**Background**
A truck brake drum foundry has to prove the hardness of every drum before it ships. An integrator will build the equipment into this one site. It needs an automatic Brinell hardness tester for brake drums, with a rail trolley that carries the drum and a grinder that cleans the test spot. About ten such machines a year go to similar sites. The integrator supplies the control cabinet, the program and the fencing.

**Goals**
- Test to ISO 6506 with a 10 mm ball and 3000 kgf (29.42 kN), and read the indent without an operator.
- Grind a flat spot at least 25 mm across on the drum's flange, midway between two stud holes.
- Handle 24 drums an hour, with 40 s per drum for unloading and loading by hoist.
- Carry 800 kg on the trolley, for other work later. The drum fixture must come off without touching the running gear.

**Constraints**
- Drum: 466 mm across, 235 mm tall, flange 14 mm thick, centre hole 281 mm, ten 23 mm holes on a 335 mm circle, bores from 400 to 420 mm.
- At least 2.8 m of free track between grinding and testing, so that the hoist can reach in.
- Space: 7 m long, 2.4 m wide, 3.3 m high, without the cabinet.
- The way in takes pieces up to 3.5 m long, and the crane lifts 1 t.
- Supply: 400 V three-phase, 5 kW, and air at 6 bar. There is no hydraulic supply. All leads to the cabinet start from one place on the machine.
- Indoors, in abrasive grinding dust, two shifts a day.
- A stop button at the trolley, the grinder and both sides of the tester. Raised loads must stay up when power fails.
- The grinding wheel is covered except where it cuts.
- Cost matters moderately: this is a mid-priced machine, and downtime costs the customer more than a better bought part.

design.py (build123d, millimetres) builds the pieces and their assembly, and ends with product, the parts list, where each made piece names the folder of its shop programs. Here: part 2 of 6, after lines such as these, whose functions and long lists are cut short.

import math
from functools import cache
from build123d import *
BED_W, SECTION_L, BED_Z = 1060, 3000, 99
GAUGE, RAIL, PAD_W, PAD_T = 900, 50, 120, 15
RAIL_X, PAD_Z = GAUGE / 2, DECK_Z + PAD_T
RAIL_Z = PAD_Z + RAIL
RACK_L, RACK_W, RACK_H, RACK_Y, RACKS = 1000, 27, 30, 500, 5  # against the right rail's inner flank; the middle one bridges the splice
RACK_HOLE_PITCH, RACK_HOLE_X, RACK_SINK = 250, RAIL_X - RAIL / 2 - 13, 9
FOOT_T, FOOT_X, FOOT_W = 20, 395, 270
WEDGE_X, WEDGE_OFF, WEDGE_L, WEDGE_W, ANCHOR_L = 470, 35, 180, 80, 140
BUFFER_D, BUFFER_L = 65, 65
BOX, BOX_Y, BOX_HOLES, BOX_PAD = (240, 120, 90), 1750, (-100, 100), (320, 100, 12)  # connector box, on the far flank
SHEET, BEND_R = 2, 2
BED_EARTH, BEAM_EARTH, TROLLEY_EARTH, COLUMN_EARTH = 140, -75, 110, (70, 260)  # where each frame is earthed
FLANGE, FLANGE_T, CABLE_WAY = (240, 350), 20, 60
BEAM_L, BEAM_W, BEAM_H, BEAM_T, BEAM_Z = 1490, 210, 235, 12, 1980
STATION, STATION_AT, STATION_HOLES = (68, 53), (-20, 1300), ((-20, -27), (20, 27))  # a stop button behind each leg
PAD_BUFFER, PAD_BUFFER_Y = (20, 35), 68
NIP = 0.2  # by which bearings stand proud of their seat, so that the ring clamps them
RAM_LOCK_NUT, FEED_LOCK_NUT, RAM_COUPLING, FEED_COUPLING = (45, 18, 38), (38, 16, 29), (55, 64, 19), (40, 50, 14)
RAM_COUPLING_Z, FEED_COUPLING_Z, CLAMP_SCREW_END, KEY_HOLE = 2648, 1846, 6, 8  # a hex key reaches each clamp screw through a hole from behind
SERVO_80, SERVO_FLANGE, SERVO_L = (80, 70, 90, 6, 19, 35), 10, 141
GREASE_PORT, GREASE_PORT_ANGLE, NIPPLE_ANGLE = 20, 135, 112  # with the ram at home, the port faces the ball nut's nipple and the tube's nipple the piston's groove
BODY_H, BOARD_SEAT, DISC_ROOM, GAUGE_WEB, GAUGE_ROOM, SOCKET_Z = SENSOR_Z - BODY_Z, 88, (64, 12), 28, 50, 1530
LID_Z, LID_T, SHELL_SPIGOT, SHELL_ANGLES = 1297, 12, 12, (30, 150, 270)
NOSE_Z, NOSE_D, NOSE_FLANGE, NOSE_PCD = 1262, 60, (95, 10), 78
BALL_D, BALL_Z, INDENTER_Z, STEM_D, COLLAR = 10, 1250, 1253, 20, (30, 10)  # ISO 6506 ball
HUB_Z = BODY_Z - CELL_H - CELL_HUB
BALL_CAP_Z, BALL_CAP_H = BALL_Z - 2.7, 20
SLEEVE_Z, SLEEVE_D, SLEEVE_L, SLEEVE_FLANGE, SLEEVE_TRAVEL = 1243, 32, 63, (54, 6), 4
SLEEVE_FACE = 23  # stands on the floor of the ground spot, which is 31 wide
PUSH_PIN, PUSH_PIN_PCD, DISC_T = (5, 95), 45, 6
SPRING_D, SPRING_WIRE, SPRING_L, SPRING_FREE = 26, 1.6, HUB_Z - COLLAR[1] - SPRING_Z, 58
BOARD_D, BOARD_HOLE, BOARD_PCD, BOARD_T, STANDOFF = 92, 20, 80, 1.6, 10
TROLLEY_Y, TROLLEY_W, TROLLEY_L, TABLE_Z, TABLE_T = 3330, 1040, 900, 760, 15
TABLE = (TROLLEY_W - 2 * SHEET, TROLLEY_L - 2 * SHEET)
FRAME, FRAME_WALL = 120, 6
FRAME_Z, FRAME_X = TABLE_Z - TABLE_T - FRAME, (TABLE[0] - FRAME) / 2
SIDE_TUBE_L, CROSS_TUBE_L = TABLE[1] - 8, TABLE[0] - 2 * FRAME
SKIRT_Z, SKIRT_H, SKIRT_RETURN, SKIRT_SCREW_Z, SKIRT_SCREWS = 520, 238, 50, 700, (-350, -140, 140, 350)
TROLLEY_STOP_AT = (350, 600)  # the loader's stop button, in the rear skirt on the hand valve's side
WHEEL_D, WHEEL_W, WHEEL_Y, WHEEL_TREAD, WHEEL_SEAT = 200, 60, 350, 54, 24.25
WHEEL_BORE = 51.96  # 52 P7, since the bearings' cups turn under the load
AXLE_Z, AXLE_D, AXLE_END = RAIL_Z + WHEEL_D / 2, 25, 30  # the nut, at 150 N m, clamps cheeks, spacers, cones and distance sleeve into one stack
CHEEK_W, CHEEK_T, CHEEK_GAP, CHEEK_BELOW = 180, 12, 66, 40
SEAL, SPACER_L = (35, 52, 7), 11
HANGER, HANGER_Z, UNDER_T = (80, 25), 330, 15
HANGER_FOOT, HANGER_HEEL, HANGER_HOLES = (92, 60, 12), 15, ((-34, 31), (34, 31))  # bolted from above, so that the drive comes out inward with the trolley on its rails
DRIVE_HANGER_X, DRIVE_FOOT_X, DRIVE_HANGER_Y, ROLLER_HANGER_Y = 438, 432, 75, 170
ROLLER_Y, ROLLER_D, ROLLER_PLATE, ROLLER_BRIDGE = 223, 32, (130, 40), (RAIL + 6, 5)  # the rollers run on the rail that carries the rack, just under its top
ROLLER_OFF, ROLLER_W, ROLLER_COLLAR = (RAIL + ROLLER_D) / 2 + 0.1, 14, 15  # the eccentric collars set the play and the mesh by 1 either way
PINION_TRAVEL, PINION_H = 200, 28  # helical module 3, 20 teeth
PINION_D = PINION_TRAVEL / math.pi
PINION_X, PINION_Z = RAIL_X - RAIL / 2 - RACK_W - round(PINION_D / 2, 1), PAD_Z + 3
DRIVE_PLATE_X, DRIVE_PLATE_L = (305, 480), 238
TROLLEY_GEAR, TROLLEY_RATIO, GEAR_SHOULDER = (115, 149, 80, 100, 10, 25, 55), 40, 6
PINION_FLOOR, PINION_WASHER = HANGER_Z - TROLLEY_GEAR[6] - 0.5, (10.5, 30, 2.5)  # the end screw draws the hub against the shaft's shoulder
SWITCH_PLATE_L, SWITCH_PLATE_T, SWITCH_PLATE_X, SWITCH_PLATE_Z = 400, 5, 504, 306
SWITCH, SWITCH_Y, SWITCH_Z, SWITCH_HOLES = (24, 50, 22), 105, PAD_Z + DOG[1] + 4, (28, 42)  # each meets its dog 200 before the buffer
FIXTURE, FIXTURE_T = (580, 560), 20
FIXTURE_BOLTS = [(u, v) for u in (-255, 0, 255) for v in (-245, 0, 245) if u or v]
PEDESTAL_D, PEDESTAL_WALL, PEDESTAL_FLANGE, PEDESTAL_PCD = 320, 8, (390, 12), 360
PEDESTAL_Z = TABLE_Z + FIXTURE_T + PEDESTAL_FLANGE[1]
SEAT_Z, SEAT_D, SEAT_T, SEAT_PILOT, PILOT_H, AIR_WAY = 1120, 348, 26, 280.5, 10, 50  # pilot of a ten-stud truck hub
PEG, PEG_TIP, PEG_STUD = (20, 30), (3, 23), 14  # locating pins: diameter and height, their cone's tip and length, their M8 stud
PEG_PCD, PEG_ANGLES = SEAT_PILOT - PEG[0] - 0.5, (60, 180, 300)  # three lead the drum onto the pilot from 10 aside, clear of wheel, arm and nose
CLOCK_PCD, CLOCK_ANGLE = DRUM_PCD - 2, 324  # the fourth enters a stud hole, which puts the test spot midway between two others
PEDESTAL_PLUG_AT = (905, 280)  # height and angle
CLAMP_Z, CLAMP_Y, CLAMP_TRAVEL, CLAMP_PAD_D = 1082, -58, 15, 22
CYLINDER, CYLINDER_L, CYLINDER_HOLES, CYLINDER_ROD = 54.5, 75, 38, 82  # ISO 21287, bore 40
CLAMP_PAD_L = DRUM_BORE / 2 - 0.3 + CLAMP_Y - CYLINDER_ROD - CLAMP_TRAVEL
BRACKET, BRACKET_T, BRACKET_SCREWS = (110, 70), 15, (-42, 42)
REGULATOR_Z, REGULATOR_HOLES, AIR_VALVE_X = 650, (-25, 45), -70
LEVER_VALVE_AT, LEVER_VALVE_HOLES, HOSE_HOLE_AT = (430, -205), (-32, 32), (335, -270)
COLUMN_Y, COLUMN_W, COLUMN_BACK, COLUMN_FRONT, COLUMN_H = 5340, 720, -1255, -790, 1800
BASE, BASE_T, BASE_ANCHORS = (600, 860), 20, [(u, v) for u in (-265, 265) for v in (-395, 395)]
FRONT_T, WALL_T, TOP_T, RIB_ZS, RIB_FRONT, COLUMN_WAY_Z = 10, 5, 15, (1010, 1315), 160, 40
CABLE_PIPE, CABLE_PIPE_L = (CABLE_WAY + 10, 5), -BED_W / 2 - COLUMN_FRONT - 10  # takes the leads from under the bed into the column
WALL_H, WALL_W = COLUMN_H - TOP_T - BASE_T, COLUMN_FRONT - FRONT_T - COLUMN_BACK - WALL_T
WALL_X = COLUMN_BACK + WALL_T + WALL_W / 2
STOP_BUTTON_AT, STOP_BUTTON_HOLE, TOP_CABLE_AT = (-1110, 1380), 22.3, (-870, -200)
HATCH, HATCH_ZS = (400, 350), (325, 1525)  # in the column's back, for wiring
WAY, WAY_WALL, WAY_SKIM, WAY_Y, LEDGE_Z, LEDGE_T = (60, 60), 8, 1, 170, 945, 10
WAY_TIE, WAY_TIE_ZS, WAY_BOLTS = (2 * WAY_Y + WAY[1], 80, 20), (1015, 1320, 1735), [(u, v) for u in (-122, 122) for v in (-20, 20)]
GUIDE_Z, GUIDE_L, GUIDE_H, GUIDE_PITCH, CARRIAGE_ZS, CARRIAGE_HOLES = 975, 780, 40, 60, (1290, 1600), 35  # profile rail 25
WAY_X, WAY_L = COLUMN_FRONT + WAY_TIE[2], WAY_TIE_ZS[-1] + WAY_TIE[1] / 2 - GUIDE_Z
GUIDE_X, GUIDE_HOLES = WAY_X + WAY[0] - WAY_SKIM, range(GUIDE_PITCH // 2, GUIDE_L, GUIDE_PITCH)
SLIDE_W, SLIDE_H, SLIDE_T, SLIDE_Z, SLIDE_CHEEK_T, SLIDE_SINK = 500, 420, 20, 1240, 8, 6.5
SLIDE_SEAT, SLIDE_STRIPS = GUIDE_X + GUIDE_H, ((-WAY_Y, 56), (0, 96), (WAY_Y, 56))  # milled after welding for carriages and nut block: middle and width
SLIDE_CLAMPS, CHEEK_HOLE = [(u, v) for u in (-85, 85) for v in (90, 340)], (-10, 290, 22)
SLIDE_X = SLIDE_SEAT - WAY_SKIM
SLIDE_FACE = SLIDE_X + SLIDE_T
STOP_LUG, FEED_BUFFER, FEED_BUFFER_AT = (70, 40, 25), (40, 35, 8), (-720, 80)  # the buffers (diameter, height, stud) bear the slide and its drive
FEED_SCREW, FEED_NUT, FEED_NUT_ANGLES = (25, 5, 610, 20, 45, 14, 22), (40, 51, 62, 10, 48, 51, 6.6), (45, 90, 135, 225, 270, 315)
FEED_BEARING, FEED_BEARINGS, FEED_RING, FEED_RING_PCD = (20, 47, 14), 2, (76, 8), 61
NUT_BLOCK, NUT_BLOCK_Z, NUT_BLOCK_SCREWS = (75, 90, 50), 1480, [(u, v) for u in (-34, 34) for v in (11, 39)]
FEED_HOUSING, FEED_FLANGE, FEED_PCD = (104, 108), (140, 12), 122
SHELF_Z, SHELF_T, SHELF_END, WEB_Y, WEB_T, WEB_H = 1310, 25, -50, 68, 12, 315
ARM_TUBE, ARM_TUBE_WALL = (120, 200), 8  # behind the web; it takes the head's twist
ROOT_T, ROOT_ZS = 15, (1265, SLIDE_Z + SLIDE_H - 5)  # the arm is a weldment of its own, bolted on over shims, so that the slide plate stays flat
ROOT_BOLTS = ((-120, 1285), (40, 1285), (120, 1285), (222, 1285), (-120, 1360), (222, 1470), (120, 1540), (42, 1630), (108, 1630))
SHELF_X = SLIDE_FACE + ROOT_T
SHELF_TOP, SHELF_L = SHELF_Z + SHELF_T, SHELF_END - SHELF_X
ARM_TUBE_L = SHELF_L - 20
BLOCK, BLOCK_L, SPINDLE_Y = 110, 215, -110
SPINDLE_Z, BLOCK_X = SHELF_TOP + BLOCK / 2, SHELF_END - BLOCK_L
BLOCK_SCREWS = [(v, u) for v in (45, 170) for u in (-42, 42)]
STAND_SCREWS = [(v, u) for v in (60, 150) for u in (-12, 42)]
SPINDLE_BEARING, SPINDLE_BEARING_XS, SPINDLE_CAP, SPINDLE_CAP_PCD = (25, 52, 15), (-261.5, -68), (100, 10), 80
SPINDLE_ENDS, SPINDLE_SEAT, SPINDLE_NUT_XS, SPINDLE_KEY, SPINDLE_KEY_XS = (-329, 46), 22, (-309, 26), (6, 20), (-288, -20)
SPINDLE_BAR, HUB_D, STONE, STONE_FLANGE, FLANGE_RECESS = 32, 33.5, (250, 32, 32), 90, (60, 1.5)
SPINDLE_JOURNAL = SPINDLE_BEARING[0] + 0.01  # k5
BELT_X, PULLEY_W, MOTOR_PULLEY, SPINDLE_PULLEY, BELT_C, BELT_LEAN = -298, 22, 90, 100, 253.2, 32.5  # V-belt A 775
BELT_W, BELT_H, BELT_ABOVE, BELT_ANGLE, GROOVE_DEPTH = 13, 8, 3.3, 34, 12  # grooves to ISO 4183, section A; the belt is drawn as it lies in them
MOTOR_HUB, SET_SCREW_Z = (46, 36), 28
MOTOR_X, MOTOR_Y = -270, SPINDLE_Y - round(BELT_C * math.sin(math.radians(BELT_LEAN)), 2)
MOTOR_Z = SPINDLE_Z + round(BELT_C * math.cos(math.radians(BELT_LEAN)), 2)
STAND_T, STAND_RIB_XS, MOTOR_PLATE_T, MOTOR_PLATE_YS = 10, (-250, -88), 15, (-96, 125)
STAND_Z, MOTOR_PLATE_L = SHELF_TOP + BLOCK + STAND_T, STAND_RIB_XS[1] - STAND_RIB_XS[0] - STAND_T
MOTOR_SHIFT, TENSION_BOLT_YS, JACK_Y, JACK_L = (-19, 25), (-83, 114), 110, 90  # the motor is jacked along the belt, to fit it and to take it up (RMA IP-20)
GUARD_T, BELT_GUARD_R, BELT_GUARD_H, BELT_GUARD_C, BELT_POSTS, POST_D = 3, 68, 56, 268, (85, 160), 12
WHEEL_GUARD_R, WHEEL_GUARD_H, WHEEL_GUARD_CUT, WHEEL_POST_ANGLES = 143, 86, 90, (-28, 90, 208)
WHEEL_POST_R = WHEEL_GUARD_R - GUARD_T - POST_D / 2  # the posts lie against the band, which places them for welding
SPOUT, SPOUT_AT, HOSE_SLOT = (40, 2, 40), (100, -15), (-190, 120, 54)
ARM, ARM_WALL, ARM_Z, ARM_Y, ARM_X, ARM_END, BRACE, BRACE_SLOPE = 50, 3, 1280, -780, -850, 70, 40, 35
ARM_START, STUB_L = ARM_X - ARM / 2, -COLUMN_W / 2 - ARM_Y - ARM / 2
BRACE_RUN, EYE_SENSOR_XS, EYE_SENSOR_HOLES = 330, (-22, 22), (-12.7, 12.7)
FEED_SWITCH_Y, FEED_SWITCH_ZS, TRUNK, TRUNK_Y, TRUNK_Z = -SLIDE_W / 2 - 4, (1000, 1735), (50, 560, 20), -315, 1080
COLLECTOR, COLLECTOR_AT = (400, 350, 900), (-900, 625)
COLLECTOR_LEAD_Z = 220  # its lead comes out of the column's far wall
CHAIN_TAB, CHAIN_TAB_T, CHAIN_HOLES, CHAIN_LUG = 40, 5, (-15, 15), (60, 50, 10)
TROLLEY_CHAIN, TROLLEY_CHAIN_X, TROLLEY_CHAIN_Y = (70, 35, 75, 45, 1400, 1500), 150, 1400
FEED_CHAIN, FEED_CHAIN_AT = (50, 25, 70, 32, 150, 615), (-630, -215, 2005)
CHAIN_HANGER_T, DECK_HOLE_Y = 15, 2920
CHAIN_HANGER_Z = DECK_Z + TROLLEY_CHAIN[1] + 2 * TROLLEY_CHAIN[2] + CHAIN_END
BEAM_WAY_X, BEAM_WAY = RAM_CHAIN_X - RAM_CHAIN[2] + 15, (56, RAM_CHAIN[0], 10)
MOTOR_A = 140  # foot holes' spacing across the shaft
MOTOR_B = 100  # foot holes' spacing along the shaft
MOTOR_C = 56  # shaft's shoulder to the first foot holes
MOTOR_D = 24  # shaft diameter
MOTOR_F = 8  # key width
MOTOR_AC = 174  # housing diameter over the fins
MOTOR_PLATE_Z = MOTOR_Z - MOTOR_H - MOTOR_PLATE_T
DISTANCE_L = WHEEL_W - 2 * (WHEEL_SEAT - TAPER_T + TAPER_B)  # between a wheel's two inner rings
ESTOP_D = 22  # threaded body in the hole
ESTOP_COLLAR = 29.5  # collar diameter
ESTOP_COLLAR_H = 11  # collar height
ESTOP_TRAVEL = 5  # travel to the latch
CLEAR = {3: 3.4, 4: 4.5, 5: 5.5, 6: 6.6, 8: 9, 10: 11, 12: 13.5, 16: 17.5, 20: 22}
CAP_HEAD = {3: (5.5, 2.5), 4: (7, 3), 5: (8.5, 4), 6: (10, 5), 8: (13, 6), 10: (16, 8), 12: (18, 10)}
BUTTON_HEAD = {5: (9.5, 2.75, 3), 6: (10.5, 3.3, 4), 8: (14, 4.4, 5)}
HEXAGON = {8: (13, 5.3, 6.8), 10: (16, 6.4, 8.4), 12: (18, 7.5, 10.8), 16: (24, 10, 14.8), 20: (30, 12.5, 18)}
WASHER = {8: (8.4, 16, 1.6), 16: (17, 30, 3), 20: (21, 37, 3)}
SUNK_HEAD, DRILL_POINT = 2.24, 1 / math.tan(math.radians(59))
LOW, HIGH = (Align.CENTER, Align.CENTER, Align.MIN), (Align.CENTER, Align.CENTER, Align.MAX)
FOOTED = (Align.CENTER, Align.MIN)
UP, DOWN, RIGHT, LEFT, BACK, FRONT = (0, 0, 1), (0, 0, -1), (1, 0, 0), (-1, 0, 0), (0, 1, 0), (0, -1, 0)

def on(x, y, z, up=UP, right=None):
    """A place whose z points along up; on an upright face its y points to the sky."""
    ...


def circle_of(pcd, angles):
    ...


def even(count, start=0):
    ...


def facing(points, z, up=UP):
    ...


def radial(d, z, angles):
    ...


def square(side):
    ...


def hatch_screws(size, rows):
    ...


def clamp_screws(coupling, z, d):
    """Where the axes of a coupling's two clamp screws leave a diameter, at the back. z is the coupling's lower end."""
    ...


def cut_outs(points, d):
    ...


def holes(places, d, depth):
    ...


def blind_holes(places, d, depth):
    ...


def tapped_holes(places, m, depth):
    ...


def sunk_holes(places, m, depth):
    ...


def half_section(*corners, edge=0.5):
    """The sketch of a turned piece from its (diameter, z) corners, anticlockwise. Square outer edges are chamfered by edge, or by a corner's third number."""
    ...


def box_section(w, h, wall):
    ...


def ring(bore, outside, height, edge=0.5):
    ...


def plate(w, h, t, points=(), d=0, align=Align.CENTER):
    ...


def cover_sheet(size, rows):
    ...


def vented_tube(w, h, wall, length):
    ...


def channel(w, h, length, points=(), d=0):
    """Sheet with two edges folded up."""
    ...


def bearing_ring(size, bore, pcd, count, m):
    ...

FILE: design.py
def make_nose():
    top, face, bore = SLEEVE_Z + SLEEVE_L - NOSE_Z, LID_Z - NOSE_Z, SLEEVE_D + 3  # room for shell, lid, nose and load cell to sit off centre
    with BuildPart() as nose:
        revolve(half_section((bore, 0), (NOSE_D, 0, 6), (NOSE_D, face - NOSE_FLANGE[1]), (NOSE_FLANGE[0], face - NOSE_FLANGE[1], 1), (NOSE_FLANGE[0], face),
                             (NOSE_D - 0.06, face), (NOSE_D - 0.06, top), (bore, top)), Axis.Z)
        holes(facing(circle_of(NOSE_PCD, even(4, 45)), face), CLEAR[5], NOSE_FLANGE[1])
    return nose.part


def make_indenter():
    hub, stem = HUB_Z - INDENTER_Z, STEM_D - 0.05
    apex = BALL_Z + BALL_D / 2 / math.sin(math.radians(59)) - INDENTER_Z  # the ball's seat, a drill's cone
    with BuildPart() as indenter:
        revolve(half_section((0, apex), (2 * apex / DRILL_POINT, 0), (12, 0), (12, 3.7), (14, 4.7), (14, 12.5, 0), (12.4, 12.5), (12.4, 15.5), (stem, 15.5), (stem, hub - COLLAR[1]),
                             (COLLAR[0], hub - COLLAR[1]), (COLLAR[0], hub), (13.6, hub), (13.6, hub + 4), (16, hub + 4, 0), (16, hub + 24, 1.2), (0, hub + 24)), Axis.Z)
        blind_holes(radial(COLLAR[0], hub - COLLAR[1] / 2, [0]), 4, 4)  # for a pin spanner
    return indenter.part


def make_ball_cap():
    with BuildPart() as cap:
        revolve(half_section((9, 0, 0), (18, 0, 1.5), (18, BALL_CAP_H), (14, BALL_CAP_H, 0), (14, 8), (13, 8, 0), (13, 2.5), (9, 0.5)), Axis.Z)
        blind_holes(facing(circle_of(13, even(2)), 0, DOWN), 1.5, 1.2)  # for a face spanner, which reaches into the sleeve
    return cap.part


def make_measuring_sleeve():
    h = SLEEVE_L + SLEEVE_FLANGE[1]
    with BuildPart() as sleeve:
        revolve(half_section((STEM_D, 0), (SLEEVE_D, 0, (SLEEVE_D - SLEEVE_FACE) / 2), (SLEEVE_D, SLEEVE_L), (SLEEVE_FLANGE[0], SLEEVE_L), (SLEEVE_FLANGE[0], h), (STEM_D, h)), Axis.Z)
        holes(facing(circle_of(PUSH_PIN_PCD, even(3, 90)), h), PUSH_PIN[0], SLEEVE_FLANGE[1])
    return sleeve.part


def make_transfer_disc():
    d = DISC_ROOM[0] - 0.5  # it lies loose on the pins, so that the sleeve pulls out once the nose is off
    with BuildPart() as disc:
        revolve(half_section((0, 0), (d, 0), (d, DISC_T), (0, DISC_T)), Axis.Z)
    return disc.part


def make_sleeve_spring():
    return ring(SPRING_D - 2 * SPRING_WIRE, SPRING_D, SPRING_L, 0)


def make_signal_board():
    with BuildPart() as board:
        with BuildSketch():
            Circle(BOARD_D / 2)
            Circle(BOARD_HOLE / 2, mode=Mode.SUBTRACT)
            cut_outs(circle_of(BOARD_PCD, even(4, 45)), 3.2)
        extrude(amount=BOARD_T)
    return board.part


# ================================================================ Trolley
def make_table():
    with BuildPart() as table:
        with BuildSketch():
            RectangleRounded(*TABLE, 5)
            cut_outs([(0, 0), HOSE_HOLE_AT], CABLE_WAY)
            cut_outs(FIXTURE_BOLTS, 12)
            cut_outs([(LEVER_VALVE_AT[0], LEVER_VALVE_AT[1] + u) for u in LEVER_VALVE_HOLES], 6)
        extrude(amount=TABLE_T)
    return table.part


def skirt_holes(length):
    holes([on(FRAME / 2, SKIRT_SCREW_Z - FRAME_Z - FRAME / 2, length / 2 + u, RIGHT) for u in SKIRT_SCREWS], 6, FRAME_WALL)


def make_side_tube():
    with BuildPart() as tube:
        extrude(box_section(FRAME, FRAME, FRAME_WALL), SIDE_TUBE_L)
        skirt_holes(SIDE_TUBE_L)
    return tube.part


def make_end_tube():
    with BuildPart() as tube:
        extrude(box_section(FRAME, FRAME, FRAME_WALL), CROSS_TUBE_L)
        skirt_holes(CROSS_TUBE_L)
        holes([on(FRAME / 2, REGULATOR_Z - FRAME_Z - FRAME / 2, CROSS_TUBE_L / 2 - u, RIGHT) for u in REGULATOR_HOLES], 6, FRAME_WALL)
    return tube.part


def make_cross_tube():
    return vented_tube(FRAME, FRAME, FRAME_WALL, CROSS_TUBE_L)


def make_wheel_cheek():
    top, half = FRAME_Z - AXLE_Z, CHEEK_W / 2
    with BuildPart() as cheek:
        with BuildSketch():
            Polygon((-half, top), (-half, -15), (25 - half, -CHEEK_BELOW), (half - 25, -CHEEK_BELOW), (half, -15), (half, top), align=None)
            Circle(AXLE_D / 2, mode=Mode.SUBTRACT)
        extrude(amount=CHEEK_T)
    return cheek.part


def make_wheel():
    w, tread, seat, bore = WHEEL_W / 2, WHEEL_TREAD / 2, WHEEL_W / 2 - WHEEL_SEAT, WHEEL_BORE
    with BuildPart() as wheel:
        revolve(half_section((bore, -w), (80, -w), (86, -tread), (WHEEL_D, -tread, 2), (WHEEL_D, tread, 2), (86, tread), (80, w),
                             (bore, w), (bore, seat), (45, seat), (45, -seat), (bore, -seat)), Axis.Z)
    return wheel.part


def make_axle():
    grip, d = CHEEK_GAP + 2 * CHEEK_T, AXLE_D - 0.02
    with BuildPart() as axle:
        revolve(half_section((0, -grip - AXLE_END), (20, -grip - AXLE_END, 1.8), (20, -grip - 3, 0), (16.4, -grip - 3), (16.4, 2 - grip), (d, 2 - grip, 1), (d, 0), (42, 0), (42, 8, 1), (0, 8)), Axis.Z)
        with Locations((0, 18, 0), (0, -28, 0)):
            Box(42, 10, 8, align=(Align.CENTER, Align.MIN, Align.MIN), mode=Mode.SUBTRACT)  # spanner flats, 36 across
    return axle.part


def make_wheel_spacer():
    return ring(AXLE_D + 0.1, SEAL[0], SPACER_L)


def make_distance_sleeve():
    return ring(AXLE_D + 0.1, 32, DISTANCE_L, 0.3)  # faced to suit its wheel, for 0.02 to 0.05 of end play


def hanger_bar(plate_top):
    with BuildPart() as hanger:
        Box(*HANGER, FRAME_Z - plate_top - HANGER_FOOT[2], align=LOW)
    return hanger.part


def make_hanger():
    return hanger_bar(HANGER_Z)


def make_roller_hanger():
    return hanger_bar(RAIL_Z + UNDER_T)


def make_hanger_foot():
    with BuildPart() as foot:
        with BuildSketch():
            with Locations((0, -HANGER_HEEL)):
                Rectangle(*HANGER_FOOT[:2], align=FOOTED)
            cut_outs(HANGER_HOLES, CLEAR[10])
        extrude(amount=HANGER_FOOT[2])
    return foot.part


def make_drive_plate():
    with BuildPart() as drive:
        with BuildSketch():
            with Locations((sum(DRIVE_PLATE_X) / 2 - PINION_X, 0)):
                RectangleRounded(DRIVE_PLATE_X[1] - DRIVE_PLATE_X[0], DRIVE_PLATE_L, 8)
            Circle(TROLLEY_GEAR[2] / 2, mode=Mode.SUBTRACT)
            cut_outs(circle_of(TROLLEY_GEAR[3], even(4, 45)), CLEAR[TROLLEY_GEAR[4]])
            cut_outs([(DRIVE_FOOT_X + u - PINION_X, s * (DRIVE_HANGER_Y + v)) for u, v in HANGER_HOLES for s in (-1, 1)], 10)
        extrude(amount=UNDER_T)
    return drive.part


def make_roller_plate():
    hanger = ROLLER_Y - ROLLER_HANGER_Y
    with BuildPart() as carrier:
        with BuildSketch():
            RectangleRounded(*ROLLER_PLATE, 8)
            RectangleRounded(HANGER_FOOT[0] + 8, hanger + HANGER_FOOT[1] - HANGER_HEEL, 5, align=FOOTED)
            cut_outs([(-ROLLER_OFF, 0), (ROLLER_OFF, 0)], ROLLER_COLLAR)
            cut_outs([(u, hanger + v) for u, v in HANGER_HOLES], 10)
        extrude(amount=UNDER_T)
        Box(ROLLER_BRIDGE[0], TROLLEY_L, ROLLER_BRIDGE[1], align=LOW, mode=Mode.SUBTRACT)  # over the rail
    return carrier.part


def make_switch_plate():
    low, high = SWITCH_HOLES
    with BuildPart() as carrier:
        with BuildSketch():
            Rectangle(SWITCH_PLATE_L, FRAME_Z - SWITCH_PLATE_Z, align=FOOTED)
            with Locations(*[(s * SWITCH_Y, SWITCH_Z + (low + high) / 2 - SWITCH_PLATE_Z) for s in (-1, 1)]):
                SlotCenterToCenter(high - low + 8, CLEAR[5], rotation=90, mode=Mode.SUBTRACT)  # the sensing gap is set by 4 either way
        extrude(amount=SWITCH_PLATE_T)
    return carrier.part


def make_chain_hanger():
    with BuildPart() as hanger:
        Box(TROLLEY_CHAIN[0], CHAIN_HANGER_T, FRAME_Z - CHAIN_HANGER_Z, align=LOW)
        tapped_holes(facing([(u, 0) for u in CHAIN_HOLES], 0, DOWN), 6, 14)
        holes([on(0, CHAIN_HANGER_T / 2, TROLLEY_EARTH, BACK)], 6, CHAIN_HANGER_T)
    return hanger.part


def skirt_spots():
    return [(u, SKIRT_SCREW_Z - SKIRT_Z - SKIRT_H / 2) for u in SKIRT_SCREWS]


def make_end_skirt():
    return channel(TROLLEY_W, SKIRT_RETURN, SKIRT_H, skirt_spots() + [(-u, REGULATOR_Z - SKIRT_Z - SKIRT_H / 2) for u in REGULATOR_HOLES], CLEAR[6])


def make_rear_skirt():
    with BuildPart() as skirt:
        add(make_end_skirt())
        holes([on(TROLLEY_STOP_AT[0], TROLLEY_STOP_AT[1] - SKIRT_Z - SKIRT_H / 2, SHEET)], STOP_BUTTON_HOLE, SHEET)
    return skirt.part


def make_side_skirt():
    return plate(TROLLEY_L - 2 * SKIRT_RETURN - 2, SKIRT_H, SHEET, skirt_spots(), CLEAR[6])


def make_fixture_plate():
    with BuildPart() as fixture:
        with BuildSketch():
            RectangleRounded(*FIXTURE, 30)
            Circle(PEDESTAL_D / 2 - 30, mode=Mode.SUBTRACT)
            cut_outs(FIXTURE_BOLTS, CLEAR[12])
            cut_outs(circle_of(PEDESTAL_PCD, even(8, 22.5)), 10)
        extrude(amount=FIXTURE_T)
    return fixture.part


def make_pedestal_flange():
    with BuildPart() as flange:
        with BuildSketch():
            Circle(PEDESTAL_FLANGE[0] / 2)
            Circle(PEDESTAL_D / 2 - 20, mode=Mode.SUBTRACT)
            cut_outs(circle_of(PEDESTAL_PCD, even(8, 22.5)), CLEAR[10])
        extrude(amount=PEDESTAL_FLANGE[1])
    return flange.part


def make_pedestal_tube():
    with BuildPart() as tube:
        Cylinder(PEDESTAL_D / 2, SEAT_Z - PEDESTAL_Z, align=LOW)
        Hole(PEDESTAL_D / 2 - PEDESTAL_WALL)
        holes(radial(PEDESTAL_D, CLAMP_Z - PEDESTAL_Z, [270]), CLAMP_PAD_D + 3, 2 * PEDESTAL_WALL)
        holes(radial(PEDESTAL_D, PEDESTAL_PLUG_AT[0] - PEDESTAL_Z, PEDESTAL_PLUG_AT[1:]), 16, 2 * PEDESTAL_WALL)
    return tube.part


def seat_pins():
    return facing(circle_of(PEG_PCD, PEG_ANGLES), SEAT_T + PILOT_H) + facing(circle_of(CLOCK_PCD, [CLOCK_ANGLE]), SEAT_T)


def make_seat():
    h = SEAT_T + PILOT_H
    with BuildPart() as seat:
        revolve(half_section((AIR_WAY, 0), (SEAT_D, 0), (SEAT_D, SEAT_T), (SEAT_PILOT, SEAT_T), (SEAT_PILOT, h, 3), (AIR_WAY, h)), Axis.Z)
        sunk_holes(facing([(u, CLAMP_Y + BRACKET_T / 2) for u in BRACKET_SCREWS], h), 8, h)
        tapped_holes(seat_pins(), 8, PEG_STUD + 2)
    return seat.part


def make_locating_pin():
    (d, h), (tip, cone) = PEG, PEG_TIP
    with BuildPart() as pin:
        revolve(half_section((0, -PEG_STUD), (8, -PEG_STUD, 0.9), (8, -2.5, 0), (6.2, -2.5), (6.2, 0), (d, 0), (d, h - cone), (tip, h), (0, h)), Axis.Z)
        holes(radial(d, (h - cone) / 2, [0]), 4, d)  # for a tommy bar
    return pin.part


def make_cylinder_bracket():
    with BuildPart() as bracket:
        with BuildSketch():
            Rectangle(*BRACKET, align=(Align.CENTER, Align.MAX))
            cut_outs([(u, CLAMP_Z - SEAT_Z + v) for u, v in square(CYLINDER_HOLES)], CLEAR[6])
        extrude(amount=BRACKET_T)
        tapped_holes([on(u, 0, BRACKET_T / 2, BACK) for u in BRACKET_SCREWS], 8, 17)
    return bracket.part


def make_clamp_pad():
    d = CLAMP_PAD_D
    with BuildPart() as pad:
        revolve(half_section((0, -11), (8, -11, 0.9), (8, -2.5, 0), (6.2, -2.5), (6.2, 0), (d, 0), (d, CLAMP_PAD_L), (0, CLAMP_PAD_L)), Axis.Z)
        holes(radial(d, CLAMP_PAD_L - 12, [0]), 5, d)  # for a tommy bar
    return pad.part


# ================================================================ Grinder
def make_column_base():
    with BuildPart() as base:
        with BuildSketch():
            RectangleRounded(*BASE, 15)
            RectangleRounded(WALL_W - 80, COLUMN_W - 100, 40, mode=Mode.SUBTRACT)
            cut_outs(BASE_ANCHORS, CLEAR[16])
        extrude(amount=BASE_T)
    return base.part


def make_column_front():
    with BuildPart() as front:
        with BuildSketch():
            Rectangle(COLUMN_W, WALL_H, align=FOOTED)
            cut_outs([(0, COLUMN_WAY_Z)], CABLE_WAY)
            cut_outs([COLUMN_EARTH], 6)
            cut_outs([(u, z + v - BASE_T) for z in WAY_TIE_ZS for u, v in WAY_BOLTS], 10)
            cut_outs([(TRUNK_Y, TRUNK_Z + TRUNK[1] / 2 - BASE_T)], 20)  # the switches' leads
            cut_outs([(FEED_SWITCH_Y - v, z - BASE_T) for z in FEED_SWITCH_ZS for v in SWITCH_HOLES], 5)
            cut_outs([(TRUNK_Y, TRUNK_Z + v - BASE_T) for v in (40, TRUNK[1] - 40)], 5)
        extrude(amount=FRONT_T)
    return front.part


def make_column_near_wall():
    with BuildPart() as wall:
        with BuildSketch():
            Rectangle(WALL_W, WALL_H, align=FOOTED)
            cut_outs([(STOP_BUTTON_AT[0] - WALL_X, STOP_BUTTON_AT[1] - BASE_T)], STOP_BUTTON_HOLE)
            cut_outs([(ARM_X - WALL_X, ARM_Z - BASE_T)], 20)  # the arm's leads
        extrude(amount=WALL_T)
    return wall.part


def make_column_far_wall():
    return plate(WALL_W, WALL_H, WALL_T, [(COLLECTOR_AT[0] - WALL_X, COLLECTOR_LEAD_Z - BASE_T)], CABLE_WAY, FOOTED)


def make_column_back():
    with BuildPart() as back:
        with BuildSketch():
            Rectangle(COLUMN_W, WALL_H, align=FOOTED)
            with Locations(*[(0, z - BASE_T) for z in HATCH_ZS]):
                RectangleRounded(*HATCH, 20, mode=Mode.SUBTRACT)
                cut_outs(hatch_screws(HATCH, (-1, 0, 1)), 5)
        extrude(amount=WALL_T)
    return back.part


def make_hatch_cover():
    return cover_sheet(HATCH, (-1, 0, 1))


def make_column_rib():
    with BuildPart() as rib:
        with BuildSketch():
            Rectangle(WALL_W, COLUMN_W - 2 * WALL_T)
            with Locations((WALL_W / 2 - RIB_FRONT, 0)):
                RectangleRounded(WALL_W - RIB_FRONT - 45, COLUMN_W - 110, 40, align=(Align.MAX, Align.CENTER), mode=Mode.SUBTRACT)
            cut_outs([(TOP_CABLE_AT[0] - WALL_X, TOP_CABLE_AT[1])], CABLE_WAY)
        extrude(amount=WALL_T)
    return rib.part


def make_cable_pipe():
    return ring(CABLE_WAY, CABLE_PIPE[0], CABLE_PIPE_L, 0)


def make_column_top():
    back, front, face, w, s = COLUMN_BACK - GUIDE_X, COLUMN_FRONT - GUIDE_X, FEED_FLANGE[0] / 2 + 2, COLUMN_W / 2, SLIDE_W / 2
    with BuildPart() as top:
        with BuildSketch():
            Polygon((back, -w), (front, -w), (front, -s), (face, -s), (face, s), (front, s), (front, w), (back, w), align=None)
            Circle(FEED_RING[0] / 2 + 1, mode=Mode.SUBTRACT)
            cut_outs([(TOP_CABLE_AT[0] - GUIDE_X, TOP_CABLE_AT[1])], CABLE_WAY)
            cut_outs(circle_of(FEED_PCD, even(4, 45)), 8)
            cut_outs([(FEED_BUFFER_AT[0] - GUIDE_X, FEED_BUFFER_AT[1])], FEED_BUFFER[2])
        extrude(amount=TOP_T)
    return top.part


def make_ledge():
    return plate(SLIDE_FACE - COLUMN_FRONT, SLIDE_W, LEDGE_T, [(FEED_BUFFER_AT[0] - COLUMN_FRONT, FEED_BUFFER_AT[1])], FEED_BUFFER[2], (Align.MIN, Align.CENTER))


def make_way():
    with BuildPart() as way:
        extrude(box_section(*WAY, WAY_WALL), WAY_L)
        split(bisect_by=Plane.YZ.offset(WAY[0] / 2 - WAY_SKIM), keep=Keep.BOTTOM)  # the rail's seat
        holes([on(WAY[0] / 2 - WAY_SKIM, 0, z, RIGHT) for z in GUIDE_HOLES], 6, WAY_WALL - WAY_SKIM)
    return way.part


def make_way_tie():
    return plate(*WAY_TIE, WAY_BOLTS, CLEAR[10])


def make_arm_stub():
    with BuildPart() as stub:
        extrude(box_section(ARM, ARM, ARM_WALL), STUB_L)
    return stub.part


def make_sensor_arm():
    with BuildPart() as arm:
        extrude(box_section(ARM, ARM, ARM_WALL), ARM_END - ARM_START)
        holes([on(ARM / 2, 0, ARM / 2, RIGHT)], 20, ARM_WALL)  # leads from the stub
        holes([on(-ARM / 2, v, x - ARM_START, LEFT) for x in EYE_SENSOR_XS for v in EYE_SENSOR_HOLES], 3, ARM_WALL)
    return arm.part


def make_arm_brace():
    slope, length = math.radians(BRACE_SLOPE), BRACE_RUN / math.cos(math.radians(BRACE_SLOPE))
    with BuildPart() as brace:
        extrude(box_section(BRACE, BRACE, ARM_WALL).moved(Pos(0, 0, -BRACE)), length + 2 * BRACE)
        split(bisect_by=Plane((0, 0, 0), z_dir=(math.sin(slope), 0, math.cos(slope))), keep=Keep.TOP)  # lies on the column
        split(bisect_by=Plane((0, 0, length), z_dir=(math.cos(slope), 0, -math.sin(slope))), keep=Keep.TOP)  # lies under the stub
        holes([on(BRACE / 2, 0, length / 2, RIGHT)], 6, ARM_WALL)  # vent
    return brace.part


def make_slide_plate():
    carriages = [(s * WAY_Y + u, z + v - SLIDE_Z) for s in (-1, 1) for z in CARRIAGE_ZS for u, v in square(CARRIAGE_HOLES)]
    with BuildPart() as slide:
        with BuildSketch():
            Rectangle(SLIDE_W, SLIDE_H, align=FOOTED)
            cut_outs(carriages, CLEAR[6])
            cut_outs([(u, NUT_BLOCK_Z + v - SLIDE_Z) for u, v in NUT_BLOCK_SCREWS], CLEAR[8])
            cut_outs([(y, z - SLIDE_Z) for y, z in ROOT_BOLTS], 12)
            cut_outs(SLIDE_CLAMPS, CLEAR[6])  # hold it on the mill
        extrude(amount=SLIDE_T)
        for y, w in SLIDE_STRIPS:
            with Locations((y, SLIDE_H / 2)):
                Box(w, SLIDE_H, WAY_SKIM, align=LOW, mode=Mode.SUBTRACT)
        holes(facing(carriages, SLIDE_T), 11, SLIDE_SINK)
    return slide.part


def make_slide_cheek():
    return plate(SLIDE_X - COLUMN_FRONT - 5, SLIDE_H, SLIDE_CHEEK_T, [CHEEK_HOLE[:2]], CHEEK_HOLE[2], FOOTED)


def make_stop_lug():
    return plate(*STOP_LUG, align=(Align.MAX, Align.CENTER))


def make_shelf():
    near, far = -SLIDE_W / 2, WEB_Y + WEB_T
    with BuildPart() as shelf:
        with BuildSketch():
            Polygon((0, near), (160, near), (SHELF_L - BLOCK_L - 70, SPINDLE_Y - BLOCK / 2 - 10), (SHELF_L, SPINDLE_Y - BLOCK / 2 - 10), (SHELF_L, far), (0, far), align=None)
            cut_outs([(SHELF_L - BLOCK_L + v, SPINDLE_Y + u) for v, u in BLOCK_SCREWS], CLEAR[10])
            with Locations((HOSE_SLOT[0] - SHELF_X, SPINDLE_Y + SPOUT_AT[0])):
                SlotOverall(*HOSE_SLOT[1:], mode=Mode.SUBTRACT)
            with Locations((BELT_X - 38 - SHELF_X, SPINDLE_Y)):
                RectangleRounded(130, 90, 8, mode=Mode.SUBTRACT)  # the belt guard dips in here
            with Locations((FEED_CHAIN_AT[0] + FEED_CHAIN[2] - SHELF_X, near)):
                RectangleRounded(FEED_CHAIN[1] + 5, 2 * (FEED_CHAIN_AT[1] - near) + FEED_CHAIN[0] + 8, 4, mode=Mode.SUBTRACT)  # below the cable chain
        extrude(amount=SHELF_T)
    return shelf.part


def make_arm_web():
    with BuildPart() as web:
        with BuildSketch():
            Polygon((0, 0), (SHELF_L - 10, 0), (SHELF_L - 10, 90), (280, WEB_H), (0, WEB_H), align=None)
        extrude(amount=WEB_T)
    return web.part


def make_arm_root():
    half, (low, high) = SLIDE_W / 2, ROOT_ZS
    with BuildPart() as root:
        with BuildSketch():
            Polygon((-half, 0), (half, 0), (half, high - low - 130), (130, high - low), (0, high - low), (-half, SHELF_TOP + 10 - low), align=None)
            cut_outs([(y, z - low) for y, z in ROOT_BOLTS], CLEAR[12])
            with Locations((0, NUT_BLOCK_Z + NUT_BLOCK[2] / 2 - low)):
                RectangleRounded(NUT_BLOCK[1] + 2, NUT_BLOCK[2] + 2, 10, mode=Mode.SUBTRACT)  # the nut block's screws
        extrude(amount=ROOT_T)
    return root.part


def make_arm_tube():
    return vented_tube(*ARM_TUBE, ARM_TUBE_WALL, ARM_TUBE_L)


def make_arm_cap():
    with BuildPart() as cap:
        with BuildSketch():
            RectangleRounded(ARM_TUBE[0] - ARM_TUBE_WALL, ARM_TUBE[1] - ARM_TUBE_WALL, 6)
        extrude(amount=ARM_TUBE_WALL)
    return cap.part


def make_nut_block():
    front = SLIDE_SEAT - GUIDE_X
    with BuildPart() as block:
        with Locations((front - NUT_BLOCK[0] / 2, 0)):
            Box(*NUT_BLOCK, align=LOW)
        Hole(FEED_NUT[0] / 2)
        tapped_holes(facing(circle_of(FEED_NUT[5], FEED_NUT_ANGLES), NUT_BLOCK[2]), 6, 12)
        tapped_holes([on(front, u, v, RIGHT) for u, v in NUT_BLOCK_SCREWS], 8, 13)
    return block.part


def make_feed_housing():
    (d, h), seat = FEED_HOUSING, FEED_BEARINGS * FEED_BEARING[2] - NIP
    with BuildPart() as housing:
        revolve(half_section((FEED_BEARING[1], 0), (FEED_FLANGE[0], 0), FEED_FLANGE, (d, FEED_FLANGE[1]), (d, h), (SERVO_80[1], h), (SERVO_80[1], seat + 8),
                             (41, seat + 8), (41, seat), (FEED_BEARING[1], seat)), Axis.Z)
        holes(facing(circle_of(FEED_PCD, even(4, 45)), 0, DOWN), CLEAR[8], FEED_FLANGE[1])
        tapped_holes(facing(circle_of(FEED_RING_PCD, even(4)), 0, DOWN), 5, 11)
        tapped_holes(facing(circle_of(SERVO_80[2], even(4, 45)), h), SERVO_80[3], 13)
        holes(clamp_screws(FEED_COUPLING, FEED_COUPLING_Z - COLUMN_H, d), KEY_HOLE, d / 2)
    return housing.part


def make_feed_bearing_ring():
    return bearing_ring(FEED_RING, 41, FEED_RING_PCD, 4, 5)


def make_spindle_block():
    bore, left, right = SPINDLE_BEARING[1], SPINDLE_BEARING_XS[0] + SPINDLE_BEARING[2] + 0.5 - BLOCK_X, SPINDLE_BEARING_XS[1] - BLOCK_X
    with BuildPart() as block:
        Box(BLOCK, BLOCK, BLOCK_L, align=LOW)
        revolve(half_section((0, 0), (bore + 1, 0), (bore, 0.5), (bore, left), (45, left), (45, right), (bore, right), (bore, BLOCK_L - 0.5), (bore + 1, BLOCK_L), (0, BLOCK_L), edge=0), Axis.Z, mode=Mode.SUBTRACT)
        for z, up in ((0, DOWN), (BLOCK_L, UP)):
            tapped_holes(facing(circle_of(SPINDLE_CAP_PCD, even(4, 45)), z, up), 6, 15)
        tapped_holes([on(u, -BLOCK / 2, v, FRONT) for v, u in BLOCK_SCREWS], 10, 18)
        tapped_holes([on(u, BLOCK / 2, v, BACK) for v, u in STAND_SCREWS], 8, 17)
    return block.part


def make_spindle_cap():
    (d, t), spigot, nose = SPINDLE_CAP, SPINDLE_BEARING[1] - 0.1, SPINDLE_BEARING_XS[1] + SPINDLE_BEARING[2] - SHELF_END
    with BuildPart() as cap:
        revolve(half_section((45, nose), (spigot, nose), (spigot, 0), (d, 0), (d, t), (HUB_D + 1, t), (HUB_D + 1, 2), (45, 2)), Axis.Z)
        holes(facing(circle_of(SPINDLE_CAP_PCD, even(4, 45)), t), CLEAR[6], t)
    return cap.part

def make_spindle():
    (a, b), (left, right), (nut_a, nut_b), journal, w = SPINDLE_ENDS, SPINDLE_BEARING_XS, SPINDLE_NUT_XS, SPINDLE_JOURNAL, SPINDLE_BEARING[2]
    seat = SPINDLE_SEAT - 0.03
    with BuildPart() as shaft:
        revolve(half_section((0, a), (20, a, 1.8), (20, nut_a - 2, 0), (16.4, nut_a - 2), (16.4, nut_a + 3), (seat, nut_a + 3), (seat, left + 1), (journal, left + 1), (journal, left + w),
                             (SPINDLE_BAR, left + w), (SPINDLE_BAR, right), (journal, right), (journal, right + w - 1), (seat, right + w - 1), (seat, nut_b - 3), (16.4, nut_b - 3), (16.4, nut_b + 2),
                             (20, nut_b + 2, 0), (20, b, 1.8), (0, b)), Axis.Z)
        with BuildSketch(Plane.YZ.offset(SPINDLE_SEAT / 2 - 3.5)):
            with Locations(*[(0, z) for z in SPINDLE_KEY_XS]):
                SlotOverall(SPINDLE_KEY[1], SPINDLE_KEY[0], rotation=90)  # DIN 6885
        extrude(amount=SPINDLE_KEY[0], mode=Mode.SUBTRACT)
    return shaft.part


def keyway(w, to):
    Box(to, w, 400, align=(Align.MIN, Align.CENTER, Align.CENTER), mode=Mode.SUBTRACT)


def pulley(pitch_d, bore, hub_d, length, key_w, key_to):
    top, slope = pitch_d + 2 * BELT_ABOVE, math.tan(math.radians(BELT_ANGLE / 2))
    mid, root = PULLEY_W / 2, BELT_W / 2 - GROOVE_DEPTH * slope
    with BuildPart() as wheel:
        revolve(half_section((bore, 0), (top, 0), (top, mid - BELT_W / 2), (top - 2 * GROOVE_DEPTH, mid - root), (top - 2 * GROOVE_DEPTH, mid + root), (top, mid + BELT_W / 2), (top, PULLEY_W),
                             (hub_d, PULLEY_W), (hub_d, length), (bore, length)), Axis.Z)
        keyway(key_w, key_to)
    return wheel.part


def make_spindle_pulley():
    return pulley(SPINDLE_PULLEY, SPINDLE_SEAT, HUB_D, SPINDLE_BEARING_XS[0] - SPINDLE_NUT_XS[0], SPINDLE_KEY[0], SPINDLE_SEAT / 2 + 2.8)


def make_motor_pulley():
    with BuildPart() as wheel:
        add(pulley(MOTOR_PULLEY, MOTOR_D, *MOTOR_HUB, MOTOR_F, MOTOR_D / 2 + 3.3))
        holes(radial(MOTOR_HUB[0], SET_SCREW_Z, [0]), 6, 10)  # set screw, on the key
    return wheel.part


def make_wheel_hub():
    start, face, bore, (recess, deep) = SPINDLE_BEARING_XS[1] + SPINDLE_BEARING[2], -STONE[1] / 2, STONE[2] - 0.1, FLANGE_RECESS
    with BuildPart() as hub:
        revolve(half_section((SPINDLE_SEAT, start), (HUB_D, start), (HUB_D, face - 11), (STONE_FLANGE, face - 11, 3), (STONE_FLANGE, face), (recess, face, 0),
                             (recess, face - deep), (bore, face - deep), (bore, -face - 2.5), (SPINDLE_SEAT, -face - 2.5)), Axis.Z)
        blind_holes(radial(STONE_FLANGE, face - 4.5, even(2, 90)), 5, 9)  # a tommy bar holds the spindle while the wheel is changed
        keyway(SPINDLE_KEY[0], SPINDLE_SEAT / 2 + 2.8)
    return hub.part


def make_wheel_flange():
    h, (recess, deep) = SPINDLE_NUT_XS[1] - STONE[1] / 2, FLANGE_RECESS
    with BuildPart() as flange:
        revolve(half_section((recess, 0), (STONE_FLANGE, 0), (STONE_FLANGE, h, 3), (SPINDLE_SEAT, h), (SPINDLE_SEAT, deep), (recess, deep)), Axis.Z)
    return flange.part


def make_stand_foot():
    with BuildPart() as foot:
        with BuildSketch():
            with Locations((BLOCK_L / 2 - 5, 0)):
                Rectangle(BLOCK_L - 20, BLOCK)
            cut_outs(STAND_SCREWS, CLEAR[8])
        extrude(amount=STAND_T)
    return foot.part


def belt_slots(points, w):
    """Slots along the belt, for the motor's whole shift."""
    with Locations(*[Pos(*point) * Rot(0, 0, 90 + BELT_LEAN) * Pos(sum(MOTOR_SHIFT) / 2, 0) for point in points]):
        SlotCenterToCenter(MOTOR_SHIFT[1] - MOTOR_SHIFT[0], w, mode=Mode.SUBTRACT)


def make_stand_rib():
    motor, bolts, top, heel = MOTOR_Y - SPINDLE_Y, MOTOR_PLATE_Z + MOTOR_PLATE_T / 2 - STAND_Z, 89, BLOCK / 2 - 5
    near, far = (motor + y for y in TENSION_BOLT_YS)
    with BuildPart() as rib:
        with BuildSketch():
            Polygon((near + 13, 0), (heel, 0), (heel, 8), (far + 4, top), (near - 29, top), (near - 29, 66), align=None)
            belt_slots([(motor, MOTOR_Z - STAND_Z)], MOTOR_AC + 6)
            belt_slots([(near, bolts), (far, bolts)], 10)
        extrude(amount=STAND_T)
    return rib.part


def motor_feet():
    return [(MOTOR_C + u, s * MOTOR_A / 2) for u in (0, MOTOR_B) for s in (-1, 1)]


def tension_bolts():
    return [on(MOTOR_C + MOTOR_B / 2 + s * MOTOR_PLATE_L / 2, y, MOTOR_PLATE_T / 2, (s, 0, 0)) for s in (-1, 1) for y in TENSION_BOLT_YS]


def make_motor_plate():
    middle, (near, far) = MOTOR_C + MOTOR_B / 2, MOTOR_PLATE_YS
    with BuildPart() as seat:
        with BuildSketch():
            with Locations((middle, near)):
                Rectangle(MOTOR_PLATE_L, far - near, align=FOOTED)
            cut_outs(motor_feet(), CLEAR[8])
            cut_outs([(middle, JACK_Y)], 8)
        extrude(amount=MOTOR_PLATE_T)
        tapped_holes(tension_bolts(), 8, 16)
    return seat.part


def belt_guard_outline(r, mode=Mode.ADD):
    with Locations((BELT_GUARD_C / 2, 0)):
        SlotCenterToCenter(BELT_GUARD_C, 2 * r, mode=mode)


def make_belt_guard_back():
    with BuildPart() as back:
        with BuildSketch():
            belt_guard_outline(BELT_GUARD_R)
            Circle(HUB_D / 2 + 3, mode=Mode.SUBTRACT)
            with Locations((BELT_C + sum(MOTOR_SHIFT) / 2, 0)):
                SlotCenterToCenter(MOTOR_SHIFT[1] - MOTOR_SHIFT[0], MOTOR_HUB[0] + 6, mode=Mode.SUBTRACT)
            cut_outs(circle_of(SPINDLE_CAP_PCD, even(4, 45 + BELT_LEAN)), CLEAR[6])
        extrude(amount=GUARD_T)
    return back.part


def make_belt_guard_band():
    with BuildPart() as band:
        with BuildSketch():
            belt_guard_outline(BELT_GUARD_R)
            belt_guard_outline(BELT_GUARD_R - SHEET, Mode.SUBTRACT)
            with Locations((BELT_GUARD_C / 2, 0)):
                Rectangle(0.5, 2 * BELT_GUARD_R, align=FOOTED, mode=Mode.SUBTRACT)  # welded seam
        extrude(amount=BELT_GUARD_H)
    return band.part


def make_belt_guard_lid():
    with BuildPart() as lid:
        with BuildSketch():
            belt_guard_outline(BELT_GUARD_R)
            cut_outs([(u, 0) for u in BELT_POSTS], CLEAR[6])
        extrude(amount=SHEET)
    return lid.part


def guard_post(h):
    with BuildPart() as post:
        Cylinder(POST_D / 2, h, align=LOW)
        tapped_holes([on(0, 0, h)], 6, 13)
    return post.part


def make_belt_guard_post():
    return guard_post(BELT_GUARD_H)


def make_wheel_guard_post():
    return guard_post(WHEEL_GUARD_H)


def wheel_guard_outline():
    Circle(WHEEL_GUARD_R)
    with Locations((0, -WHEEL_GUARD_CUT)):
        Rectangle(2 * WHEEL_GUARD_R, WHEEL_GUARD_R, align=(Align.CENTER, Align.MAX), mode=Mode.SUBTRACT)


def make_wheel_guard_back():
    with BuildPart() as back:
        with BuildSketch():
            wheel_guard_outline()
            Circle(HUB_D / 2 + 3, mode=Mode.SUBTRACT)
            cut_outs([SPOUT_AT], SPOUT[0] - 2 * SPOUT[1])
            cut_outs(circle_of(SPINDLE_CAP_PCD, even(4, 45)), CLEAR[6])
        extrude(amount=GUARD_T)
    return back.part


def wheel_band_start():
    return -round(math.degrees(math.asin(WHEEL_GUARD_CUT / WHEEL_GUARD_R)) - 1)


def make_wheel_guard_band():
    with BuildPart() as band:
        with BuildSketch(Plane.XZ.rotated((0, 0, wheel_band_start()))):
            with Locations((WHEEL_GUARD_R, 0)):
                Rectangle(GUARD_T, WHEEL_GUARD_H, align=(Align.MAX, Align.MIN))
        revolve(axis=Axis.Z, revolution_arc=180 - 2 * wheel_band_start())
    return band.part


def make_wheel_guard_lid():
    with BuildPart() as lid:
        with BuildSketch():
            wheel_guard_outline()
            cut_outs(circle_of(2 * WHEEL_POST_R, WHEEL_POST_ANGLES), CLEAR[6])
        extrude(amount=GUARD_T)
    return lid.part


def make_dust_spout():
    return ring(SPOUT[0] - 2 * SPOUT[1], SPOUT[0], SPOUT[2], 0)


# ================================================================ Bought parts
def hexagon(af, h, z=0):
    with BuildSketch(Plane.XY.offset(z)) as section:
        RegularPolygon(af / 2, 6, major_radius=False)
    return section.sketch, h


def rod(d, z0, z1, mode=Mode.ADD):
    with Locations((0, 0, z0)):
        Cylinder(d / 2, z1 - z0, align=LOW, mode=mode)


@cache
def make_standard(name):
    """A screw, nut, washer, pin or stud by its standard's name."""
    kind, size = name.split()
    m, length = (*map(float, size.lstrip("M").split("x")), 0)[:2]
    shank = ((0, -length), (m, -length, 0.6), (m, 0))
    with BuildPart() as part:
        if kind == "ISO4762":
            d, key = CAP_HEAD[m]
            revolve(half_section(*shank, (d, 0, 0), (d, m, m / 10), (0, m)), Axis.Z)
            extrude(*hexagon(key, m / 2, m / 2), mode=Mode.SUBTRACT)
        elif kind == "ISO7380":
            d, h, key = BUTTON_HEAD[m]
            revolve(half_section(*shank, (d, 0, 0), (d, 0.15 * h), (0.8 * d, 0.65 * h), (0.45 * d, h), (0, h)), Axis.Z)
            extrude(*hexagon(key, h, 0.4 * h), mode=Mode.SUBTRACT)
        elif kind == "ISO10642":
            revolve(half_section(*shank[:2], (m, (1 - SUNK_HEAD) * m / 2), (SUNK_HEAD * m, 0), (0, 0)), Axis.Z)
            extrude(*hexagon(CAP_HEAD[m][1] * 0.8, m / 2, -m / 2.5), mode=Mode.SUBTRACT)
        elif kind == "ISO4017":
            revolve(half_section(*shank[:2], (m, 0, 0), (0, 0)), Axis.Z)
            extrude(*hexagon(*HEXAGON[m][:2]))
        elif kind in ("ISO4032", "ISO4035"):
            extrude(*hexagon(HEXAGON[m][0], HEXAGON[m][2] if kind == "ISO4032" else m / 2))
            Hole(m / 2)
        elif kind == "ISO7040":
            extrude(*hexagon(HEXAGON[m][0], HEXAGON[m][2]))
            revolve(half_section((0, HEXAGON[m][2]), (1.41 * m, HEXAGON[m][2], 0), (1.41 * m, 1.2 * m, m / 10), (0, 1.2 * m)), Axis.Z)
            Hole(m / 2)
        elif kind == "ISO7089":
            rod(WASHER[m][1], 0, WASHER[m][2])
            Hole(WASHER[m][0] / 2)
        elif kind == "ISO2338":
            revolve(half_section((0, 0), (m, 0), (m, length), (0, length), edge=m / 10), Axis.Z)
        elif kind in ("ROD", "ISO4026"):
            revolve(half_section(*shank, (0, 0), edge=0.6), Axis.Z)
        else:
            Sphere(m / 2)
    return part.part


def make_motor_bolt():
    with BuildPart() as bolt:
        revolve(half_section((0, -40), (8, -40, 0.6), (8, 0), (18, 0, 0), (18, 1.2), (12, 2.8), (0, 2.8)), Axis.Z)  # DIN 6921 M8
        extrude(*hexagon(13, 8.1))
    return bolt.part


def make_motor_nut():
    with BuildPart() as nut:
        revolve(half_section((0, 0), (17.9, 0, 0), (17.9, 1.2), (12, 2.8), (0, 2.8)), Axis.Z)  # DIN 6923 M8
        extrude(*hexagon(13, 8))
        Hole(4)
    return nut.part


def pull_dowel(d, length):
    with BuildPart() as pin:
        revolve(half_section((0, 0), (d + 0.01, 0, d / 10), (d + 0.01, length), (6, length, 0), (6, length - d), (0, length - d)), Axis.Z)  # ISO 8735, m6
    return pin.part


def make_grease_nipple():
    with BuildPart() as nipple:
        revolve(half_section((0, -5.5), (6, -5.5, 0.6), (6, 3), (4.9, 4.4), (4.9, 5.8), (6.5, 6.8), (6.5, 7.9), (3.2, 10.5), (0, 10.5)), Axis.Z)  # DIN 71412 A
        extrude(*hexagon(7, 3))
        rod(2.5, -5.5, 3, Mode.SUBTRACT)
    return nipple.part


def make_port_plug():
    d = GREASE_PORT
    with BuildPart() as plug:
        revolve(half_section((0, -4), (d + 0.3, -4, 0.8), (d + 0.3, 0), (d + 5, 0, 0), (d + 5, 2, 1), (0, 2)), Axis.Z)
    return plug.part


def make_pedestal_plug():
    with BuildPart() as plug:
        revolve(half_section((0, -12), (16, -12, 1), (16, 0), (21, 0, 0), (21, 3), (0, 3)), Axis.Z)  # DIN 910 M16 x 1.5
        extrude(*hexagon(17, 9))
    return plug.part


def make_stop_station():
    side, h = STATION
    with BuildPart() as station:
        with BuildSketch():
            RectangleRounded(side, side, 6)
            cut_outs(STATION_HOLES, CLEAR[4])
        extrude(amount=h)
        rod(ESTOP_COLLAR, h, h + ESTOP_COLLAR_H)
        holes([on(0, 0, h + ESTOP_COLLAR_H)], 0.82 * ESTOP_D + 0.3, ESTOP_TRAVEL + 1)  # the head's stem slides here
        holes(facing(STATION_HOLES, h), 9, h - 4)
    return station.part


def make_grommet():
    d = CABLE_WAY
    with BuildPart() as grommet:
        revolve(half_section((d - 6, -6), (d + 0.4, -6, 1), (d + 0.4, 0), (d + 8, 0, 0), (d + 8, 2, 1), (d - 6, 2, 1)), Axis.Z)
    return grommet.part


def make_beam_grommet():
    w, h, r = BEAM_WAY
    with BuildPart() as grommet:
        for out, amount in ((3, 2), (0.2, -BEAM_T)):
            with BuildSketch():
                RectangleRounded(w + 2 * out, h + 2 * out, r + out)
                RectangleRounded(w - 3, h - 3, r - 1.5, mode=Mode.SUBTRACT)
            extrude(amount=amount)
    return grommet.part


def make_levelling_wedge():
    h = BED_Z - FOOT_T
    with BuildPart() as wedge:
        Box(WEDGE_L - 40, WEDGE_W, h, align=(Align.MIN, Align.CENTER, Align.MIN))
        with BuildSketch(Plane.YZ.offset(WEDGE_L - 40)):
            Polygon((-WEDGE_W / 2, 0), (WEDGE_W / 2, 0), (WEDGE_W / 2, 40), (22, 58), (-22, 58), (-WEDGE_W / 2, 40), align=None)
        extrude(amount=65)
        with Locations(on(WEDGE_L + 25, 0, 32, RIGHT)):
            Cylinder(11, 10, align=LOW)  # adjusting screw
    return wedge.part


def make_eye_bolt():
    with BuildPart() as bolt:
        revolve(half_section((0, -30), (20, -30, 1.5), (20, 0), (40, 0, 0), (40, 6), (10, 14), (0, 14)), Axis.Z)  # DIN 580 M20
        with Locations(Location((0, 0, 35), (90, 0, 0))):
            Torus(28, 8)
    return bolt.part


def stud_buffer(d, h, m, stud):
    with BuildPart() as buffer:
        revolve(half_section((0, -stud), (m, -stud, 0.6), (m, 0), (d, 0, 0), (d, h, d / 8), (0, h)), Axis.Z)
    return buffer.part


def make_end_buffer():
    return stud_buffer(BUFFER_D, BUFFER_L, 12, 14)


def make_pad_buffer():
    return stud_buffer(*PAD_BUFFER, 6, 9)


def make_feed_buffer():
    return stud_buffer(*FEED_BUFFER, 10)


def make_connector_box():
    w, h, deep = BOX
    with BuildPart() as box:
        Box(w, h - 30, 5, align=LOW)
        Box(w - 80, h, deep, align=LOW)
        holes(facing([(u, 0) for u in BOX_HOLES], 5), CLEAR[8], 5)
        with Locations(*[on(s * (w / 2 - 40), v, 55, (s, 0, 0)) for s in (-1, 1) for v in (-40, 40)]):
            Cylinder(14, 30, align=LOW)  # keyed plugs
    return box.part


def rack_holes():
    return range(RACK_HOLE_PITCH // 2, RACK_L, RACK_HOLE_PITCH)


def make_rack():
    with BuildPart() as rack:
        Box(RACK_W, RACK_H, RACK_L, align=(Align.MIN, Align.MIN, Align.MIN))
        spots = [on(RAIL_X - RAIL / 2 - RACK_HOLE_X, RACK_H, z, BACK) for z in rack_holes()]
        holes(spots, CLEAR[8], RACK_H)
        holes(spots, 14, RACK_SINK)
    return rack.part


def shaft_key(d, z0, z1, play=0, mode=Mode.ADD):
    w, proud = (5, 2) if d <= 17 else (6, 2.5) if d <= 22 else (8, 3)  # DIN 6885
    with Locations((0, 0, z0)):
        Box(d / 2 + proud + 4 * play, w + play, z1 - z0, align=(Align.MIN, Align.CENTER, Align.MIN), mode=mode)


def make_pinion():
    d, bore, floor, top, room = round(PINION_D) - 1, TROLLEY_GEAR[5], PINION_FLOOR - PINION_Z, HANGER_Z - GEAR_SHOULDER - PINION_Z, PINION_WASHER[1] + 4
    with BuildPart() as pinion:
        revolve(half_section((room, 0), (d, 0), (d, PINION_H), (45, PINION_H), (45, top), (bore, top), (bore, floor), (room, floor)), Axis.Z)
        shaft_key(bore, floor, top, 0.04, Mode.SUBTRACT)
    return pinion.part


def make_coupling(size, low, high):
    """Two clamp hubs that plug together on a spider, as one solid"""
    d, length, off = size
    with BuildPart() as coupling:
        revolve(half_section((low, 0), (d, 0), (d, 0.4 * length), (d - 6, 0.4 * length), (d - 6, 0.6 * length), (d, 0.6 * length), (d, length), (high, length),
                             (high, length / 2, 0), (low, length / 2, 0), edge=0.8), Axis.Z)
        shaft_key(low, 0, length / 2, 0.04, Mode.SUBTRACT)
        shaft_key(high, length / 2, length, 0.04, Mode.SUBTRACT)
        with Locations((-d / 4, 0, 0), (-d / 4, 0, length)):
            Box(d / 2, 1.5, 4 * CLAMP_SCREW_END, mode=Mode.SUBTRACT)  # slits
        holes(clamp_screws(size, 0, d), KEY_HOLE, d / 2 - 0.6 * off)  # down to the clamp screws' heads
    return coupling.part


def gearbox_case(side, length, pilot, pcd, m, shaft, _):
    face, spigot, motor_pcd, motor_m = max(side, SERVO_80[0]), *SERVO_80[1:4]
    with BuildPart() as case:
        with BuildSketch():
            RectangleRounded(side, side, 6)
        extrude(amount=length - 20)
        with BuildSketch(Plane.XY.offset(length - 20)):
            RectangleRounded(face, face, 4)
        extrude(amount=20)
        rod(pilot - 0.03, -5, 0)
        rod(shaft + 10.06, -5, 18, Mode.SUBTRACT)
        rod(36.1, 18, length, Mode.SUBTRACT)
        rod(spigot, length - 4, length, Mode.SUBTRACT)
        holes(facing(circle_of(pcd, even(4, 45)), 0, DOWN), m, 2.2 * m)
        holes(facing(circle_of(motor_pcd, even(4, 45)), length), motor_m, 14)
    return case.part
